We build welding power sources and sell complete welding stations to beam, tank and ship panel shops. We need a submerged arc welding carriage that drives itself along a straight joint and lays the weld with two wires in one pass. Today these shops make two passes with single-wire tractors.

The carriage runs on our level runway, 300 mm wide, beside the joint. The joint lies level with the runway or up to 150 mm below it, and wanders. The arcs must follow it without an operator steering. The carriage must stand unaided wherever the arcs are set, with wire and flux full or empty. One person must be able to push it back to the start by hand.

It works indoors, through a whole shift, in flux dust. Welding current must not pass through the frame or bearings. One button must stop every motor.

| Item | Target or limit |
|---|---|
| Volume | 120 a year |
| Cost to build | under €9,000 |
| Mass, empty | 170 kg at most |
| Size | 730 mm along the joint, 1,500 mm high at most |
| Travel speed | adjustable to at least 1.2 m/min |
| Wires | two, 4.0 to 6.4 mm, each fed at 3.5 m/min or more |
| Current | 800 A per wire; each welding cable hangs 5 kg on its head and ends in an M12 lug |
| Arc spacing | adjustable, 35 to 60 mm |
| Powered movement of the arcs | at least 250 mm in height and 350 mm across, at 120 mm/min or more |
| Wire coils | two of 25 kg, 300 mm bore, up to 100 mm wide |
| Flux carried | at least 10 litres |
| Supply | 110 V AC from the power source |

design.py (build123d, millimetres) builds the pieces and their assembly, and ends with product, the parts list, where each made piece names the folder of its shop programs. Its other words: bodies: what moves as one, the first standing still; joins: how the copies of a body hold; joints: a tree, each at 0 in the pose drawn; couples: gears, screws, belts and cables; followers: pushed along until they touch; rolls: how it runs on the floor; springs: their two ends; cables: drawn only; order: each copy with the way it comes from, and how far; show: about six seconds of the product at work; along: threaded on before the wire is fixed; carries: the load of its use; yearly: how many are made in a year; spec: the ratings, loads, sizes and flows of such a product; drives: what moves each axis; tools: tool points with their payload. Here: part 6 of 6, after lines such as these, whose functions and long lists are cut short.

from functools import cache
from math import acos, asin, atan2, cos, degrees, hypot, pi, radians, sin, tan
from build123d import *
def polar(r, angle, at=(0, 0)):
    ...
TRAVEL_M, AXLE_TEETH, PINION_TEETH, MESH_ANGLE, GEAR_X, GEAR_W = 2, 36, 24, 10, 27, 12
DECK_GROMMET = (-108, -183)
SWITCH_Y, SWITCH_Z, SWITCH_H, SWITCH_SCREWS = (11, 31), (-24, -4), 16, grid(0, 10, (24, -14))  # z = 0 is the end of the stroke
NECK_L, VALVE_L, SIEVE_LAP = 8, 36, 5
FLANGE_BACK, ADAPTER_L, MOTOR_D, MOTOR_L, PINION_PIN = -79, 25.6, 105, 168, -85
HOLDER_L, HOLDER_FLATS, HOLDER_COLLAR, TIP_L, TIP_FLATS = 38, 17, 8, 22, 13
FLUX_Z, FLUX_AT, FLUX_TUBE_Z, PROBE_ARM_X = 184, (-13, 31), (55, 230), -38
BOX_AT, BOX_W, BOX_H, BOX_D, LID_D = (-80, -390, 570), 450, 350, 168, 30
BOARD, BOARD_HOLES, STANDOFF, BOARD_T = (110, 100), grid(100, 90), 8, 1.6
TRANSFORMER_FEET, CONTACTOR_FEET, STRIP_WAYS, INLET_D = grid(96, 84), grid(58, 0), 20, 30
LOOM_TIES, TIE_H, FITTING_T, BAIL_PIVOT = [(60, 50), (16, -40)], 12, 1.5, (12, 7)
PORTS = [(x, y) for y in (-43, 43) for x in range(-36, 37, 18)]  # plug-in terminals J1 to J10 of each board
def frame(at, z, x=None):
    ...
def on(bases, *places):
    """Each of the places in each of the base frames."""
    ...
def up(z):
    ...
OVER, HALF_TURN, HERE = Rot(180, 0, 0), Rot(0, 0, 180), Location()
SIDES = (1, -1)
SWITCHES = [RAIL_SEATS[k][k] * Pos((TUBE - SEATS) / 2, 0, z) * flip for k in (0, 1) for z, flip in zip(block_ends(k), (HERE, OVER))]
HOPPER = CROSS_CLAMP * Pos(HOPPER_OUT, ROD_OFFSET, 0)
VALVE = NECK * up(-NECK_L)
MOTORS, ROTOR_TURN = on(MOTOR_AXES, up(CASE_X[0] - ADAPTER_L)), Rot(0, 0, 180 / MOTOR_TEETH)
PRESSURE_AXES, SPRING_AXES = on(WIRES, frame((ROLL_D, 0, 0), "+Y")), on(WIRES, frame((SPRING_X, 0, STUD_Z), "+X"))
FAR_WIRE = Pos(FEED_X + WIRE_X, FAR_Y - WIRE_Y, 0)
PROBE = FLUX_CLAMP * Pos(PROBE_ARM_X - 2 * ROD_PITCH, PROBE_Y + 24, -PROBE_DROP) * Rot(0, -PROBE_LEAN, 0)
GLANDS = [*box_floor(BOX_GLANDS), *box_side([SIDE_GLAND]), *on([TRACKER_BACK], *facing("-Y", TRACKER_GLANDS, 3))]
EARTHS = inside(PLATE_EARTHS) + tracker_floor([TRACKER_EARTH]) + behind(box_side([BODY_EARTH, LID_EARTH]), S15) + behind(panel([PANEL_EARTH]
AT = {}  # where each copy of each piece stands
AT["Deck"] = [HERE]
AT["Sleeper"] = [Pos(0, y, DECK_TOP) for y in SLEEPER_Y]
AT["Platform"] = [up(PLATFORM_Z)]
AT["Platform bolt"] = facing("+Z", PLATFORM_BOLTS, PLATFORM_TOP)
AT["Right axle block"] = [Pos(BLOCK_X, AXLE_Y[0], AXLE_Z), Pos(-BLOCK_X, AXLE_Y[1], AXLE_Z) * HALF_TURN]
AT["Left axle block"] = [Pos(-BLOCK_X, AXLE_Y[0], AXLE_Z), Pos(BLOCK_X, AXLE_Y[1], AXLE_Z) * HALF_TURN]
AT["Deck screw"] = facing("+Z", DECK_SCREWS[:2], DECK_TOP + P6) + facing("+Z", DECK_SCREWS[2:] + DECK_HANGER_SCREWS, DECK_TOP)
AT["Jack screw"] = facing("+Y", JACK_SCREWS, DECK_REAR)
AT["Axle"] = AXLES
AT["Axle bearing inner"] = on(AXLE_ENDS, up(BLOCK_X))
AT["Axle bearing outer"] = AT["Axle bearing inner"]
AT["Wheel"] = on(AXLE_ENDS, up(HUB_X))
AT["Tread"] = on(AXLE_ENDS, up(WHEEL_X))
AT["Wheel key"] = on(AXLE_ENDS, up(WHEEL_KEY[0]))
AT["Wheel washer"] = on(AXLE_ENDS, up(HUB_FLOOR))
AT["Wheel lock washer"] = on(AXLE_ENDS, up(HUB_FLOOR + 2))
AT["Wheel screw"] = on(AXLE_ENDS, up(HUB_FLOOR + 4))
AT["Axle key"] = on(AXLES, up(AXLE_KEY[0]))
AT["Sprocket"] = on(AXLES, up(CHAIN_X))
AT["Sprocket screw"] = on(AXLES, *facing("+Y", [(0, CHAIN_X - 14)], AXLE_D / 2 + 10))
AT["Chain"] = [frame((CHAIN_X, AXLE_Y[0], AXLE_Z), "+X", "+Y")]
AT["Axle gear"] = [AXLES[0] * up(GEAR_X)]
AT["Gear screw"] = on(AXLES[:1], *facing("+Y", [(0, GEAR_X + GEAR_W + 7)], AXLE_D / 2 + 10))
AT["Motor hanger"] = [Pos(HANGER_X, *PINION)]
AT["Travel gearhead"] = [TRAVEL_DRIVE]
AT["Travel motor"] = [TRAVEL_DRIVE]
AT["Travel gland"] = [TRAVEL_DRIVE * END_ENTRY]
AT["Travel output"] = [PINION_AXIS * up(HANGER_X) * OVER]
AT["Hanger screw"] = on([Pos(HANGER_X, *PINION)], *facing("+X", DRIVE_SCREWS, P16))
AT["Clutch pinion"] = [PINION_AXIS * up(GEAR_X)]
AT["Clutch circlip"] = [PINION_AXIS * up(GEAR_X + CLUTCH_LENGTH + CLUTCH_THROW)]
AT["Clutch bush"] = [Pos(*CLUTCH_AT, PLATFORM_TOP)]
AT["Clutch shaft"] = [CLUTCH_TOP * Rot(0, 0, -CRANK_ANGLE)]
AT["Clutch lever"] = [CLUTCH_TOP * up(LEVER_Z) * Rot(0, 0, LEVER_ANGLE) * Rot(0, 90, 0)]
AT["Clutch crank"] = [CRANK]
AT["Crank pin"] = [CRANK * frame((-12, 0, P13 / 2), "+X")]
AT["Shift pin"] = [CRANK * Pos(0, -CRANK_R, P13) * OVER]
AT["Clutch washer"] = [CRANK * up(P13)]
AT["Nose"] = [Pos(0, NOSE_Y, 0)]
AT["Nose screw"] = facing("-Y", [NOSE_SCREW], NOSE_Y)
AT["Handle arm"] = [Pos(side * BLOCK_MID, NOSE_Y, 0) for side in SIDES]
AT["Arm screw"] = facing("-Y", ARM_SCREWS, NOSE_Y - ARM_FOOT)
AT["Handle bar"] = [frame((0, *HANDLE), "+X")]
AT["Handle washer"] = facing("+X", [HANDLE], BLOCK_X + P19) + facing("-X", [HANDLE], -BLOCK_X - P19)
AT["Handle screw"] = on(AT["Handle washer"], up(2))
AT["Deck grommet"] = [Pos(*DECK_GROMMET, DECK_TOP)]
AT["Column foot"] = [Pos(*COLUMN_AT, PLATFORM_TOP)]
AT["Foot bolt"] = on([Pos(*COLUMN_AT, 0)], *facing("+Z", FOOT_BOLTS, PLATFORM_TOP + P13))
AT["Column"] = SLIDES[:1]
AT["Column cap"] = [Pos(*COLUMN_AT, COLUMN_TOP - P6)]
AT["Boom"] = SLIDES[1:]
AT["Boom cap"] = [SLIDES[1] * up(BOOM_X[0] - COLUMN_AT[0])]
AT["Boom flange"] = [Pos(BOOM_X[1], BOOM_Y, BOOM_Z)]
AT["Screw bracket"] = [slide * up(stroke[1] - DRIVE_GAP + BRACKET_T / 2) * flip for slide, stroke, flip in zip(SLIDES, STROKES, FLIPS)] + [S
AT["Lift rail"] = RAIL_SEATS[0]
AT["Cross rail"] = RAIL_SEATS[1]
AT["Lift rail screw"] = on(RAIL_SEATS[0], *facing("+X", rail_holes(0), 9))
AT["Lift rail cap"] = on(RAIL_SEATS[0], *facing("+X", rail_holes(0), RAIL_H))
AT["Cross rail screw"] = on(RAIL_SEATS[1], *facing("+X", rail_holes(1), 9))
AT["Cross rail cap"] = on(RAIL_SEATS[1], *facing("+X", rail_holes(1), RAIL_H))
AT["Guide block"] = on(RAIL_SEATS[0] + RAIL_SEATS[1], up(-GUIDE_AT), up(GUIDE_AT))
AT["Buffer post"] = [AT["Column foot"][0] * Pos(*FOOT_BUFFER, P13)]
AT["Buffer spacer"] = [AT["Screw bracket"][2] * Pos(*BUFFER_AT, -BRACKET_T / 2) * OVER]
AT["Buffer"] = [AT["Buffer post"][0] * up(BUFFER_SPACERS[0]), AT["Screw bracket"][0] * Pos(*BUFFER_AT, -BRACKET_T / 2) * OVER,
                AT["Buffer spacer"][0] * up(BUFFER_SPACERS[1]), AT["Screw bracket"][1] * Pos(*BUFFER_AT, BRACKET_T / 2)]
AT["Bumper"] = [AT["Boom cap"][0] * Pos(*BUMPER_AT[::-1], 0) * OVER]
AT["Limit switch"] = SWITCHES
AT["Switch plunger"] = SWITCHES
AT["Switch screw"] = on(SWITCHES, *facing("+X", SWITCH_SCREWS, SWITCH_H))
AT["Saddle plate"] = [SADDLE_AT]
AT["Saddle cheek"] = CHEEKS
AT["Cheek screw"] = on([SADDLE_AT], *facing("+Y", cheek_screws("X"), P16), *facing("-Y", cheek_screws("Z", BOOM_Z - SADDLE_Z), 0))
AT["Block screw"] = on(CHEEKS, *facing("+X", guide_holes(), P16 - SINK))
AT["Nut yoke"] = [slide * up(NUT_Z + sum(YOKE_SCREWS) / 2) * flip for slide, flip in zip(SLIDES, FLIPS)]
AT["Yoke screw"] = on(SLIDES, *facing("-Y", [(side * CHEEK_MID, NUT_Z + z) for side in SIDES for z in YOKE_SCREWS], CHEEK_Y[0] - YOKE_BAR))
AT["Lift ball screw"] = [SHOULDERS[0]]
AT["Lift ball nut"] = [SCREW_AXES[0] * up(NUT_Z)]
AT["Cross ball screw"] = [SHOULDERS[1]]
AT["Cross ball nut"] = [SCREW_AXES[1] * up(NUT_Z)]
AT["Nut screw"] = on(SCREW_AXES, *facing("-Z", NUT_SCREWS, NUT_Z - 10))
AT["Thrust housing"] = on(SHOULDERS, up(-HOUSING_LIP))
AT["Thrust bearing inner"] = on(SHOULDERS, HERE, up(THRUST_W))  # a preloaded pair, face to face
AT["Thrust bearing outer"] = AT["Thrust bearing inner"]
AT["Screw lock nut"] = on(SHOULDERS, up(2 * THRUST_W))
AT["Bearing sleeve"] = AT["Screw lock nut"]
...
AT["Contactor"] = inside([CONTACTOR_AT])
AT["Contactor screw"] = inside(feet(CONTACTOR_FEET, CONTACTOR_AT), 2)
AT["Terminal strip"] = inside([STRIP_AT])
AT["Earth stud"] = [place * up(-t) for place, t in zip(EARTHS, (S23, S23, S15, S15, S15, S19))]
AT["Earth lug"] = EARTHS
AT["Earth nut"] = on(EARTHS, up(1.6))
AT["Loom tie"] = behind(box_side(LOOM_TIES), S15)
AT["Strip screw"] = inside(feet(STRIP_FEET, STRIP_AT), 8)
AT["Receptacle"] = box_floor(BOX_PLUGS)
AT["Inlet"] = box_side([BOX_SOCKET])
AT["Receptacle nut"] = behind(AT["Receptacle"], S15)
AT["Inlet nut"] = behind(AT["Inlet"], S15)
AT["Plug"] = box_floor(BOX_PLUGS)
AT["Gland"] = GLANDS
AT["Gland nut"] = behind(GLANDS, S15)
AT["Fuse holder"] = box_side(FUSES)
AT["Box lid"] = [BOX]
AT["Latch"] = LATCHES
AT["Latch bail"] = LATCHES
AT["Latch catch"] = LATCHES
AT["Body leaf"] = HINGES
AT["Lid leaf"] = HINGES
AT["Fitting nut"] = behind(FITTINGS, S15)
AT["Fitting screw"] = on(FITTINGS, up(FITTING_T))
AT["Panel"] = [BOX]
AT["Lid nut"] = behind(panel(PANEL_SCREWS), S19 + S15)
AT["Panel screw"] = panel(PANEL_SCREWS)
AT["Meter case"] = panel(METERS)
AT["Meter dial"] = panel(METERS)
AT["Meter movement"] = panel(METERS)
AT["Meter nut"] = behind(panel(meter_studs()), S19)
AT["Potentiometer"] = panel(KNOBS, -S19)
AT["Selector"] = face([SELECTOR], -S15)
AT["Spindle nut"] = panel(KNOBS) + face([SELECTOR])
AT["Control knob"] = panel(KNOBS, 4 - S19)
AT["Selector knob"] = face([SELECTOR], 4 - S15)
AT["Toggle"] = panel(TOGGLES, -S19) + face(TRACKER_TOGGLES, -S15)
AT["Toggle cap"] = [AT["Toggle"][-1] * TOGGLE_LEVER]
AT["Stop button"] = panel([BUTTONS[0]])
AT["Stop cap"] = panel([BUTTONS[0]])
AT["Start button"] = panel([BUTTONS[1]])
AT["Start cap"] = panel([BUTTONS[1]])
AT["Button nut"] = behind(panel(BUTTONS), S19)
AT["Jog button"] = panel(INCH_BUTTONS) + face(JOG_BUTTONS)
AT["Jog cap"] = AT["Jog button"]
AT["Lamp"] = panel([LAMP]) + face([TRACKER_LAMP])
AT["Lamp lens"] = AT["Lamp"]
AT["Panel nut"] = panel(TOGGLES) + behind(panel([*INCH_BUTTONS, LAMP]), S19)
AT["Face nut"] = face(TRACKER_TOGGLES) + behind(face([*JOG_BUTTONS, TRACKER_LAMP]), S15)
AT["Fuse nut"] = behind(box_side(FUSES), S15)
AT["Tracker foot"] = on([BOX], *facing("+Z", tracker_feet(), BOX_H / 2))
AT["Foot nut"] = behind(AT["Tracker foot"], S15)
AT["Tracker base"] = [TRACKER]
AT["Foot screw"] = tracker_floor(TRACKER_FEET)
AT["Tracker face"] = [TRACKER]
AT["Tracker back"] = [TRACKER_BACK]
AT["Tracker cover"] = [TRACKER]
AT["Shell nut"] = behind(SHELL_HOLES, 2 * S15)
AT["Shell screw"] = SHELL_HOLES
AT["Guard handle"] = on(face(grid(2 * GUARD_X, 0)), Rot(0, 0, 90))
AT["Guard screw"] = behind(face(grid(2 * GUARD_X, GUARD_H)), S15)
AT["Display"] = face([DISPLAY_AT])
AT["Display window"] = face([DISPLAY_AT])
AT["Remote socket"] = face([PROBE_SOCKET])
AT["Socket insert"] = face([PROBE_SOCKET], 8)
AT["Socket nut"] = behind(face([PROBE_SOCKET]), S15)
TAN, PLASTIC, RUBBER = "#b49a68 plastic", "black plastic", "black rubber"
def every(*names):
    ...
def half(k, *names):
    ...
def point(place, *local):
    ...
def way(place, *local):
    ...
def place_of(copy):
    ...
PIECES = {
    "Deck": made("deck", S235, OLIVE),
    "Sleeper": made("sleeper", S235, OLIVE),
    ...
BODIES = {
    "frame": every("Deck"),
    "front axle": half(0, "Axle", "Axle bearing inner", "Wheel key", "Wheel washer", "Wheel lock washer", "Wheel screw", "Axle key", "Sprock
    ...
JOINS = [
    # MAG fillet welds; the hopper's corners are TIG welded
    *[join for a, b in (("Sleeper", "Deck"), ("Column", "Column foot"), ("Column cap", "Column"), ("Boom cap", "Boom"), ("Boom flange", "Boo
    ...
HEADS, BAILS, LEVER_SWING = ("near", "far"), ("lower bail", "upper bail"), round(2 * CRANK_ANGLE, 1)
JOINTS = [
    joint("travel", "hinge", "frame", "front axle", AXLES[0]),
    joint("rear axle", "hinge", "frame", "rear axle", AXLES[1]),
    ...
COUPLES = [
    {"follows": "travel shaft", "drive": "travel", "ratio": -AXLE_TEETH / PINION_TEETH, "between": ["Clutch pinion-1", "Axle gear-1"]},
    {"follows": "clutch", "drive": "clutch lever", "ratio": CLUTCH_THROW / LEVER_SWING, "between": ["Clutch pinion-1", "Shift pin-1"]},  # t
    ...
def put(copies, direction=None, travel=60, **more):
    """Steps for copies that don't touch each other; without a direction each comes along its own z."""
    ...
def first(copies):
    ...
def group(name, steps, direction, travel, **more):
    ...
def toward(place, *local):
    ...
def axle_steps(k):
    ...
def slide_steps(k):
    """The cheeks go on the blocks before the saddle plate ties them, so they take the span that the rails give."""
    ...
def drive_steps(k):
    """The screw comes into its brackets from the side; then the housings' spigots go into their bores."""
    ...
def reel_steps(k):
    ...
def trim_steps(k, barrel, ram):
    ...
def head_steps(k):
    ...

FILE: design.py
def sequence(*names, travel=40):
    return [step for name in names for step in put(name, travel=travel)]


def earthing(*numbers):
    return [step for n in numbers for step in put([f"Earth stud-{n}"], toward(EARTHS[n - 1], 0, 0, -1), 15) + put([f"Earth lug-{n}"], travel=15) + put([f"Earth nut-{n}"], travel=15)]


DECK_BOLTS, STANDOFFS, BOARD_SCREWS = every("Deck screw"), every("Standoff"), every("Board screw")
BOX_POST_STEPS = first("Box post") + put("Post foot", "-Z", 30) + put("Post leg", "-Z", 30) + put("Post head", "+Z", 30)
COLUMN_STEPS = first("Column") + put("Column foot", "-Z", 30) + put("Column cap", "+Z", 30) + put(["Screw bracket-1"], "-Y", 30) + slide_steps(0)
BOOM_STEPS = first("Boom") + put("Boom cap", "-X", 30) + put("Boom flange", "+X", 30) + put(["Screw bracket-2", "Screw bracket-3"], "+Y", 30) + put("Post stand", "+Z", 30) + slide_steps(1) + put("Bumper", travel=20)
BOOM_STEPS += put("Saddle plate", "-Y", 30) + put(half(1, "Cheek screw"), travel=40)
TRAVEL_STEPS = first("Motor hanger") + put(every("Travel gearhead", "Travel motor", "Travel output"), "-X", 80) + sequence("Travel gland", "Hanger screw", "Clutch pinion") + put("Clutch circlip", travel=20)
HANDLE_STEPS = first("Handle bar") + put(["Handle arm-1"], "+X", 30) + put(["Handle arm-2"], "-X", 30) + sequence("Handle washer", "Handle screw")
HOPPER_STEPS = first(["Hopper front-1"]) + [step for copy in ("Hopper side-1", "Hopper side-2", "Hopper front-2") for step in put([copy], toward(place_of(copy), 0, -1, 0), 140)]
HOPPER_STEPS += put("Hopper neck", "-Z", 30) + put("Hopper sleeve", toward(HOPPER, 1, 0, 0), 250) + put(every("Valve body", "Valve plug"), "-Z", 30) + put("Hose clip", "-Z", 30) + put("Sieve", "+Z")
PANEL_STEPS = first("Panel") + earthing(6) + put(every("Meter case", "Meter dial", "Meter movement")) + put("Meter nut", travel=20) + put("Potentiometer", "+Y", 30) + put(every("Toggle")[:6], "+Y", 40)
PANEL_STEPS += put(every("Stop button", "Stop cap", "Start button", "Start cap") + half(0, "Jog button", "Jog cap", "Lamp", "Lamp lens")) + put(every("Spindle nut")[:4], travel=30) + sequence("Button nut", "Panel nut", "Control knob", travel=50)
FACE_STEPS = first("Tracker face") + put(every("Shell nut")[::2], travel=5) + put("Selector", "+Y", 30) + put(every("Toggle")[6:], "+Y", 40) + put(every("Display", "Display window", "Remote socket", "Socket insert") + half(1, "Jog button", "Jog cap", "Lamp", "Lamp lens"))
FACE_STEPS += put(["Spindle nut-5"], travel=30) + sequence("Face nut", "Toggle cap", "Socket nut", "Selector knob", "Guard handle", "Guard screw")
PLATE_STEPS = first("Gear plate") + put(STANDOFFS[:16], "+Y", 20) + put("Plate nut", travel=5) + earthing(1, 2) + sequence("Drive board", "Sequence board") + put(BOARD_SCREWS[:16], travel=20)
PLATE_STEPS += sequence("Terminal strip", "Strip screw", "Transformer", "Transformer screw", "Contactor", "Contactor screw", travel=15)
BODY_STEPS = first("Box body") + put(half(0, "Fitting nut"), travel=5) + earthing(4) + put(["Loom tie-1"], travel=10)
LID_STEPS = first("Box lid") + put(half(1, "Fitting nut") + every("Lid nut"), travel=5) + earthing(5) + put(["Loom tie-2"], travel=10) + put("Latch catch", travel=20)

BASE_STEPS = first("Tracker base") + put(STANDOFFS[16:], "-Z", 20) + earthing(3) + put("Tracker board", travel=70) + put(BOARD_SCREWS[16:], travel=20)
BACK_STEPS = first("Tracker back") + put(every("Shell nut")[1::2], travel=5) + put(every("Gland")[2:], travel=20) + put(every("Gland nut")[2:], travel=20)

ORDER = [
    *first("Deck"), *put("Sleeper", "+Z", 30), *put("Deck grommet", "+Z", 20), *put("Platform", "+Z", 30), *put("Platform bolt", travel=40), *put("Clutch bush", "+Z", 100),
    *group("clutch lever", first("Clutch shaft") + put("Clutch lever", travel=40), "+Z", 120), *put("Clutch washer", "-Z", 100), *group("crank", first("Clutch crank") + put("Shift pin", travel=30), "-Z", 100),
    *put("Crank pin", travel=30), *group("travel drive", TRAVEL_STEPS, "-Z", 140), *put(DECK_BOLTS[8:], travel=30),
    {"group": "front axle", "steps": axle_steps(0)}, {"put": ["@front axle"], "path": [[0, *polar(-6, MESH_ANGLE)], [0, 0, -140]]},
    *group("rear axle", axle_steps(1), "-Z", 140), {"put": ["Chain-1"], "in_place": "wound"},
    *put("Jack screw"), *put(DECK_BOLTS[2:8], travel=30), *put("Nose", "-Y", 40), *put("Nose screw", travel=20), *group("handle", HANDLE_STEPS, "-Y", 40), *put("Arm screw", travel=32),
    *group("column", COLUMN_STEPS, "+Z", 40), *put("Foot bolt", travel=30), *drive_steps(0),
    *group("boom", BOOM_STEPS, "+Y", 120), *put(half(0, "Cheek screw"), travel=40), *drive_steps(1), *put("Support screw", travel=30),
    *group("carrier", first("Carrier plate") + put("Ram bush", travel=20), "+X", 30), *put("Carrier bolt", travel=40), *put("Far hanger", "+X", 30), *sequence("Gap washer", "Gap screw"),
    *group("far head", head_steps(1), "+Y", 200), *put("Far ring screw"),
    *group("gap setter", first("Gap lug") + put("Setting screw", travel=135) + put("Setting nut", travel=125), "+Y", 70), *put("Gap lug screw", travel=30),
    *group("horizontal trim", first("Slide block") + trim_steps(0, "Cross barrel-1", "Cross ram-1") + put("Cross lock", travel=30), "-X", 80), *put("Slide block screw", travel=40),
    *put("Knuckle", "+X", 30), *put(["Ram pin-1"]), *put("Knuckle knob", travel=70), *trim_steps(1, "Trim barrel-1", "Upright ram-1"), *put("Upright lock", travel=26),
    *group("near head", head_steps(0) + put("Ram foot", "+Z", 20) + put("Near ring screw", travel=30), "-Z", 22), *put(["Ram pin-2"]),
    *put("Clamp packer", "-X", 30), *put("Post clamp", "-X", 30), *put("Clamp screw"),
    *[step for k, name in enumerate(("Front spindle", "Rear spindle")) for step in group(f"reel post {k + 1}", first(half(k, "Reel post")) + put(name, toward(AT[name][0], 1, 0, 0), 50), "+Z", 100)],
    *put("Post screw", travel=20), *reel_steps(0), *reel_steps(1),
    *put("Hopper post", "+X"), *sequence("Stand pin", "Stand screw"),
    *group("cross clamp", first("Clamp web") + put(["Clamp sleeve-1"], "+Y", 30) + put(["Clamp sleeve-2"], "-Y", 30), "+Z", 150), *put("Hopper rod", toward(HOPPER, 1, 0, 0), 240), *put("Sleeve screw", travel=20),
    *group("hopper", HOPPER_STEPS, toward(HOPPER, 1, 0, 0), 240), *put("Hopper screw", travel=200),
    *group("box post", BOX_POST_STEPS, "-X", 100), *put(DECK_BOLTS[:2], travel=30), *put("Leg screw", travel=45), {"put": ["Leg nut-1"], "path": [[12, 0, 0], [0, 70, 0], [0, 0, -130]]},
    *group("box body", BODY_STEPS, "+Z", 30), *group("gear plate", PLATE_STEPS, "-Y", 150), *sequence("Box washer", "Box bolt", travel=20),
    *sequence("Receptacle", "Inlet", "Receptacle nut", "Inlet nut", "Plug", "Fuse holder", "Fuse nut", travel=36),
    *put(every("Gland")[:2], travel=20), *put(every("Gland nut")[:2], travel=20), *sequence("Tracker foot", "Foot nut", travel=15),
    *group("lid", LID_STEPS, "-Y", 30), *put(every("Latch", "Latch bail", "Body leaf", "Lid leaf"), travel=20), *put("Fitting screw", travel=20), *group("panel", PANEL_STEPS, "-Y", 60), *put("Panel screw", travel=20),
    *group("tracker base", BASE_STEPS, "+Z", 30), *put("Foot screw", travel=20),
    *group("tracker face", FACE_STEPS, "-Y", 50), *group("tracker back", BACK_STEPS, "+Z", 120), *put("Tracker cover", "+Z", 70), *put("Shell screw", travel=20),
]

# Supply: 110 V AC from the welding power source by the inlet, two 8 A fuses, the power switch and the terminal strip to the transformer and its rectifier.
# Earth: from the inlet to a stud of its own on the gear plate, and from a second stud to box, lid, panel and tracker; a core in each motor's cable earths the link that carries it.
# Rail 90 V DC, 7.5 A: rectifier - contactor - strip 19 and 20 - three drive boards and, by the side gland, two tracker boards. The drives' current limits add up to 3 x 2.1 + 2 x 0.5 = 7.3 A.
# The red button latches. One contact lies in the contactor's coil and cuts all five drives; the other tells the sequence board, which is fed ahead of the contactor, to end the weld.
# With the red button out, inch and jog buttons work at any time. The green button only starts the weld: the leading arc, then the trailing one after a set delay. At the end both burn back.
# Drive boards 1 and 2: near and far feed motor (1.4 A, limit 2.1) by the two plugs, each with a knob, two inch buttons and its arc's voltage. Drive board 3: travel motor (1.4 A, limit 2.1) by the floor gland, with knob, direction switch and meter.
# Tracker boards 1 and 2: lift and cross motor (limit 0.5 A, which gives 4 kN), each with two limit switches, two jog buttons, two of the pendant's, an auto switch, the selector and one axis of the probe.
# The probe's call for up overrides any call for down. The worms hold all axes without power.
# Inlet and strip: live, neutral (1, 2) and earth; remote knob (3 to 5); two start contacts (6 to 9); a shunt, a current transformer, two electrodes and the work for the four upper meters (10 to 16): 17 of 19 poles.
# The leading arc is DC and is read from the shunt. The trailing arc is AC: its two meters have rectifiers, and its current comes from the current transformer with its burden, in the source.
def cable(d, finish, start, points, end, bodies=("frame", "frame"), moving=0):
    """From one terminal to another, each a place whose z points along the leaving cable; the last points, as many as moving, ride with its end."""
    stations = [start.position, *map(Vector, points), end.position]
    ways = [way(start), *([round(v, 3) for v in (b - a).normalized()] for a, b in zip(stations, stations[2:])), way(end, 0, 0, -1)]
    owners = [bodies[0]] * (len(stations) - moving - 1) + [bodies[1]] * (moving + 1)
    return {"d": d, "finish": finish, "through": [[body, [round(v, 1) for v in at], direction] for body, at, direction in zip(owners, stations, ways)]}


def lead(start, end, d=3, depth=None):
    """Inside a box: halfway between its terminals, or in the free plane y = depth."""
    a, b = (start * up(25)).position, (end * up(25)).position
    return cable(d, "black plastic", start, [(a.X, depth, a.Z), (b.X, depth, b.Z)] if depth else [(a + b) / 2], end)


def door_lead(number, start, end, d=2):
    """From the box to a fitting on the door, in the loom that twists between the two ties beside the hinges."""
    a, b, shift = (start * up(25)).position, (end * up(15)).position, Vector(2.2 * (number % 6 - 2.5), 2.2 * (number // 6 - 2.5))
    trunk = [Vector(20, 100, 45)] * (a.X < BOX_AT[0] + 20 and a.Z < BOX_AT[2] + 45)  # round the transformer
    ties = [(tie * up(TIE_H)).position - Vector(BOX_AT) for tie in AT["Loom tie"]]
    loom = [Vector(BOX_AT) + shift + at for at in (*trunk, Vector(196, 72, 85), ties[0], Vector(182, 52, 5), ties[1], Vector(203, 45, -72))]
    return cable(d, "black plastic", start, [a, *loom, (b.X, FREE_Y, b.Z)], end, ("frame", "door"), 3)


def earth_lead(start, end, bodies=("frame", "frame"), points=()):
    """It rises off the sheet as it leaves each lug."""
    return cable(2.6, "#58a828 plastic", start, [(start * Pos(8, 0, 15)).position, *points, (end * Pos(8, 0, 15)).position], end, bodies, 1)


def earth(number):
    return EARTHS[number - 1] * frame((14, 0, 2.1), "+X")


def rear(name, k, depth, side=1):
    """The terminal at the back of a panel fitting."""
    return AT[name][k] * Pos(*{"Meter case": (15 * side, 0), "Toggle": (0, 9)}.get(name, (0, 0)), -depth) * OVER


def port(board, k, number):
    return AT[board][k] * Pos(*PORTS[number - 1], BOARD_T + 9)


def strip(number):
    return AT["Terminal strip"][0] * Pos(10 * number - 5 * STRIP_WAYS - 5, 7, 11)


def gland(k, inner=False):
    return rear("Gland", k, 8) if inner else GLANDS[k] * up(22)


def switch_end(k, side):
    """The outlets on top of a limit switch, on its outer side and at its back."""
    return SWITCHES[k] * frame({"+X": (SWITCH_H, 15, -14), "+Y": (8, SWITCH_Y[1], -14), "-Z": (8, 21, SWITCH_Z[0])}[side], side)


FREE_Y, RECTIFIER = BOX_AT[1] + 53, [AT["Transformer"][0] * frame((-37, v, 50), "-X") for v in (-40, 40)]
CONTACTS, COIL = [AT["Contactor"][0] * Pos(u, 0, 50) for u in (11, -11)], AT["Contactor"][0] * Pos(0, 12, 44)
MOTOR_GLANDS = on(AT["Travel gland"] + AT["Slide gland"], up(22))
METER_POLES = [(10, 11), (14, 16), (12, 13), (15, 16)]  # current and voltage of each arc
DOOR_LEADS = [
    *[(rear("Fuse holder", k, 32), rear("Toggle", 0, 27), 2.6) for k in (0, 1)], (strip(1), rear("Toggle", 0, 27), 4),
    *[(strip(pole), rear("Meter case", k, 44, side)) for k, poles in enumerate(METER_POLES) for pole, side in zip(poles, SIDES)], (strip(4), rear("Potentiometer", 2, 14)),
    *[(port("Drive board", k, 6), rear("Potentiometer", knob, 14)) for k, knob in enumerate((0, 1, 3))], *[(port("Drive board", 2, 5), rear("Meter case", 4, 44, side)) for side in SIDES],
    *[(port("Drive board", k // 2, 4), rear("Jog button", k, 24)) for k in range(4)], (port("Drive board", 2, 4), rear("Toggle", 5, 27)),
    *[(port("Sequence board", 0, 3), end) for end in (rear("Stop button", 0, 45), rear("Start button", 0, 45), rear("Lamp", 0, 26))], (port("Sequence board", 0, 9), rear("Stop button", 0, 45)),
    *[(port("Sequence board", 0, 4 + k // 2), rear("Toggle", k + 1, 27)) for k in range(4)],
]
CABLES = [
    cable(25, "clear", VALVE * up(-VALVE_L - 6) * OVER, [(410, 6, 770), (384, -2, 680), (382, -2, 590), (402, 2, 530), (455, 42, 455), (518, 93, 365), (575, 133, 288)], FAR_WIRE * Pos(*FLUX_AT, FLUX_TUBE_Z[1]),
          ("boom", "far guide"), 2),  # flux hose, bore 19, pushed over the valve's tail and the flux tube
    cable(12, RUBBER, AT["Plug"][0] * up(64), [(-149, -328, 278), (-109, -330, 218), (-49, -335, 155), (20, -338, 126), (80, -336, 130), (122, -312, 190), (177, -250, 331), (232, -170, 425)],
          MOTORS[0] * Pos(-30, 0, 7 - MOTOR_L) * OVER, ("frame", "near head")),
    cable(11, RUBBER, AT["Plug"][1] * up(64), [(-80, -346, 245), (-86, -358, 198), (-124, -364, 178), (-167, -362, 220), (-128, -348, 258), (-80, -312, 226), (-40, -308, 178), (26, -308, 144), (78, -300, 160), (98, -250, 260),
                                               (106, -200, 350), (130, -90, 430), (180, 90, 428), (235, 185, 445)], MOTORS[1] * Pos(-30, 0, 7 - MOTOR_L) * OVER, ("frame", "far head"), 1),
    cable(6, "#7a1c20 rubber", gland(0), [(-39, -318, 330), (-55, -260, 272), (-98, -196, 218), (*DECK_GROMMET, 172), (*DECK_GROMMET, 140), (-108, -150, 108), (-106, -60, 100), (-100, 30, 100), (-72, 66, 100), (-48, 54, 100)], MOTOR_GLANDS[0]),
    cable(6, RUBBER, gland(1), [(192, -245, 698), (170, -185, 750), (110, -140, 800), (66, -112, 822)], gland(2)),
    cable(4, "#b02a22 rubber", gland(3), [(25, -75, 800), (50, -70, 620), (30, -80, 450), (90, -70, 410), (140, -40, 490), (205, 0, 470), (298, 60, 405), (365, 130, 415), (440, 210, 395), (478, 227, 335)],
          PROBE * up(104), ("frame", "far guide"), 2),
    cable(6, RUBBER, gland(4), [(-30, -80, 805), (-60, -50, 680), (-30, -30, 575), (10, -20, 680), (0, 10, 790), (-30, 120, 820), (-25, 195, 785)], MOTOR_GLANDS[2], ("frame", "boom"), 2),
    cable(6, RUBBER, gland(5), [(-55, -112, 808), (-20, -128, 775), (4, -168, 735), (2, -178, 660), (-14, -178, 628)], MOTOR_GLANDS[1]),
    cable(5, RUBBER, gland(6), [(-112, -108, 838), (-150, -112, 846), (-180, -102, 835)], switch_end(1, "+Y")),
    cable(5, RUBBER, switch_end(1, "-Z"), [(-172, -62, 862), (-140, -55, 855), (-130, -50, 780), (-130, -50, 290), (-140, -36, 235), (-172, -28, 228)], switch_end(0, "-Z")),
    cable(5, RUBBER, gland(7), [(-214, -108, 818), (-250, -118, 792), (-284, -160, 755), (-288, -196, 670), (-288, -198, 540), (-290, -168, 500), (-292, -140, 550), (-295, -135, 700), (-312, -122, 780),
                                (-355, -80, 797), (-400, -40, 750), (-398, 0, 705), (-490, 104, 680), (-555, 138, 645), (-580, 142, 600), (-570, 126, 556), (-530, 101, 556)],
          switch_end(2, "-Z"), ("frame", "boom"), 5),  # it hangs in a loop behind the box, long enough for both strokes
    cable(4, RUBBER, switch_end(2, "+X"), [(-470, 104, 544), (-420, 111, 560), (150, 111, 560), (212, 100, 560), (220, 64, 560)], switch_end(3, "-Z"), ("boom", "boom")),
    # In the control box
    *[door_lead(number, *entry) for number, entry in enumerate(DOOR_LEADS)],
    earth_lead(rear("Inlet", 0, 12), earth(1)), earth_lead(earth(2), earth(4)), earth_lead(earth(2), gland(1, True), points=[(105, -250, 470), (105, -250, 650)]),
    earth_lead(earth(4), earth(5), ("frame", "door"), [(125, -335, 500), (118, -355, 490)]), earth_lead(earth(5), earth(6), ("door", "door"), [(130, -372, 446)]),
    *[lead(rear("Inlet", 0, 12), rear("Fuse holder", k, 32)) for k in (0, 1)], lead(strip(2), RECTIFIER[0], 5, FREE_Y + 55), cable(8, "black plastic", rear("Inlet", 0, 12), [(105, -295, 455), (60, -300, 440), (-70, -295, 450), (-140, -285, 475)], strip(12)),
    lead(RECTIFIER[1], CONTACTS[0], 3.5), lead(CONTACTS[1], strip(19), 3.5), cable(3.5, "black plastic", RECTIFIER[1], [(-45, -284, 552), (-58, -280, 500)], strip(20)), lead(RECTIFIER[1], port("Sequence board", 0, 1), 4, FREE_Y + 25),
    lead(port("Sequence board", 0, 10), COIL, 3, FREE_Y + 35), lead(strip(7), port("Sequence board", 0, 2), 4),
    *[lead(strip(19), port("Drive board", k, 1), 5, FREE_Y + 18) for k in range(3)], cable(6, "black plastic", strip(19), [(-72, -300, 485), (-50, -305, 590), (40, -295, 620), (105, -275, 685)], gland(1, True)),
    *[lead(port("Sequence board", 0, 6 + k), port("Drive board", k, 3)) for k in range(3)], *[lead(strip(14 + k), port("Drive board", k, 7), 3, FREE_Y + 10) for k in (0, 1)],
    *[lead(port("Drive board", k, 2), rear("Receptacle", k, 12), 5, FREE_Y + 30) for k in (0, 1)],
    cable(5, "black plastic", port("Drive board", 2, 2), [(5, -285, 620), (-48, -305, 580), (-48, -315, 470)], gland(0, True)),
    # In the tracker
    earth_lead(gland(2, True), earth(3)),
    *[lead(gland(k, True), port("Tracker board", board, number), 4) for k, board, number in ((2, 1, 6), (3, 1, 10), (4, 1, 8), (5, 0, 8), (6, 0, 9), (7, 1, 9))],
    lead(port("Tracker board", 1, 7), port("Tracker board", 0, 6), 5), lead(port("Tracker board", 1, 10), port("Tracker board", 0, 10)),
    *[lead(port("Tracker board", 1 - k % 2, 1), rear("Jog button", 4 + k, 24)) for k in range(4)],
    *[lead(port("Tracker board", k, number), end) for k in (0, 1) for number, end in ((2, rear("Remote socket", 0, 12)), (3, rear("Toggle", 6 + k, 27)), (4, rear("Selector", 0, 14)))],

    lead(port("Tracker board", 0, 3), rear("Lamp", 1, 26)), lead(port("Tracker board", 0, 5), rear("Display", 0, 22)),
]

product = {
    "name": "Tandem submerged arc welding carriage",
    "yearly": 120,
    "pieces": PIECES,
    "bodies": BODIES,
    "joins": JOINS,
    "joints": JOINTS,
    "couples": COUPLES,
    "followers": [{"joint": f"limit {k}", "between": [f"Switch plunger-{k}", f"Guide block-{n}"], "toward": -1} for k, n in enumerate((1, 2, 7, 8), 1)],
    "rolls": {"along": [0, -1, 0], "wheels": [["travel", "Tread-1"], ["left front wheel", "Tread-2"], ["rear axle", "Tread-3"], ["left rear wheel", "Tread-4"]], "driven_by": "travel"},
    "springs": [{"copy": f"Pressure spring-{k + 1}", "from": [f"{head} arm", point(SPRING_AXES[k])], "to": [f"{head} guide", point(AT["Spring seat"][k])]} for k, head in enumerate(HEADS)],
    "drives": [
        {"joint": "travel", "by": ["Travel gearhead-1", "Travel output-1"], "rated": 23, "peak": 29, "speed": 28.7, "brake": True},  # 150 cm/min
        {"joint": "lift", "by": ["Slide gearhead-1", "Slide output-1"], "rated": 1960, "peak": 4000, "speed": 2.5, "brake": True},
        {"joint": "cross", "by": ["Slide gearhead-2", "Slide output-2"], "rated": 1960, "peak": 4000, "speed": 2.5, "brake": True},
        *[{"joint": f"{head} feed", "by": [f"Feed motor-{k}", f"Feed rotor-{k}"], "rated": 19, "peak": 28, "speed": 150} for k, head in enumerate(HEADS, 1)],  # 3.9 m of wire a minute
    ],
    "tools": [{"on": f"Contact tip-{k + 1}", "at": point(AT["Contact tip"][k], 0, 0, -TIP_L), "payload_kg": 5} for k in (0, 1)],  # the hanging welding cable
    "carries": [{"on": half(k, "Reel stud"), "newtons": 250} for k in (0, 1)] + [{"on": ["Hopper neck-1"], "newtons": 150}],
    "cables": CABLES,
    "order": ORDER,
    "show": [
        {"move": {"lift": 35, "cross": 100}, "seconds": 1.2},
        {"move": {"lift": 0, "cross": -50, "flux valve": 90}, "seconds": 1.4},
        {"move": {"travel": -540, "near feed": 720, "far feed": -720, "front reel": -90, "rear reel": 90, "cross": -30}, "seconds": 3.5, "steady": True},  # probe and flux lead the arcs
        {"move": {"lift": 35, "cross": 0, "flux valve": 0}, "seconds": 1},
    ],
    "spec": {"grams": 170000, "size": [None, 730, 1500], "volts": 110},
}
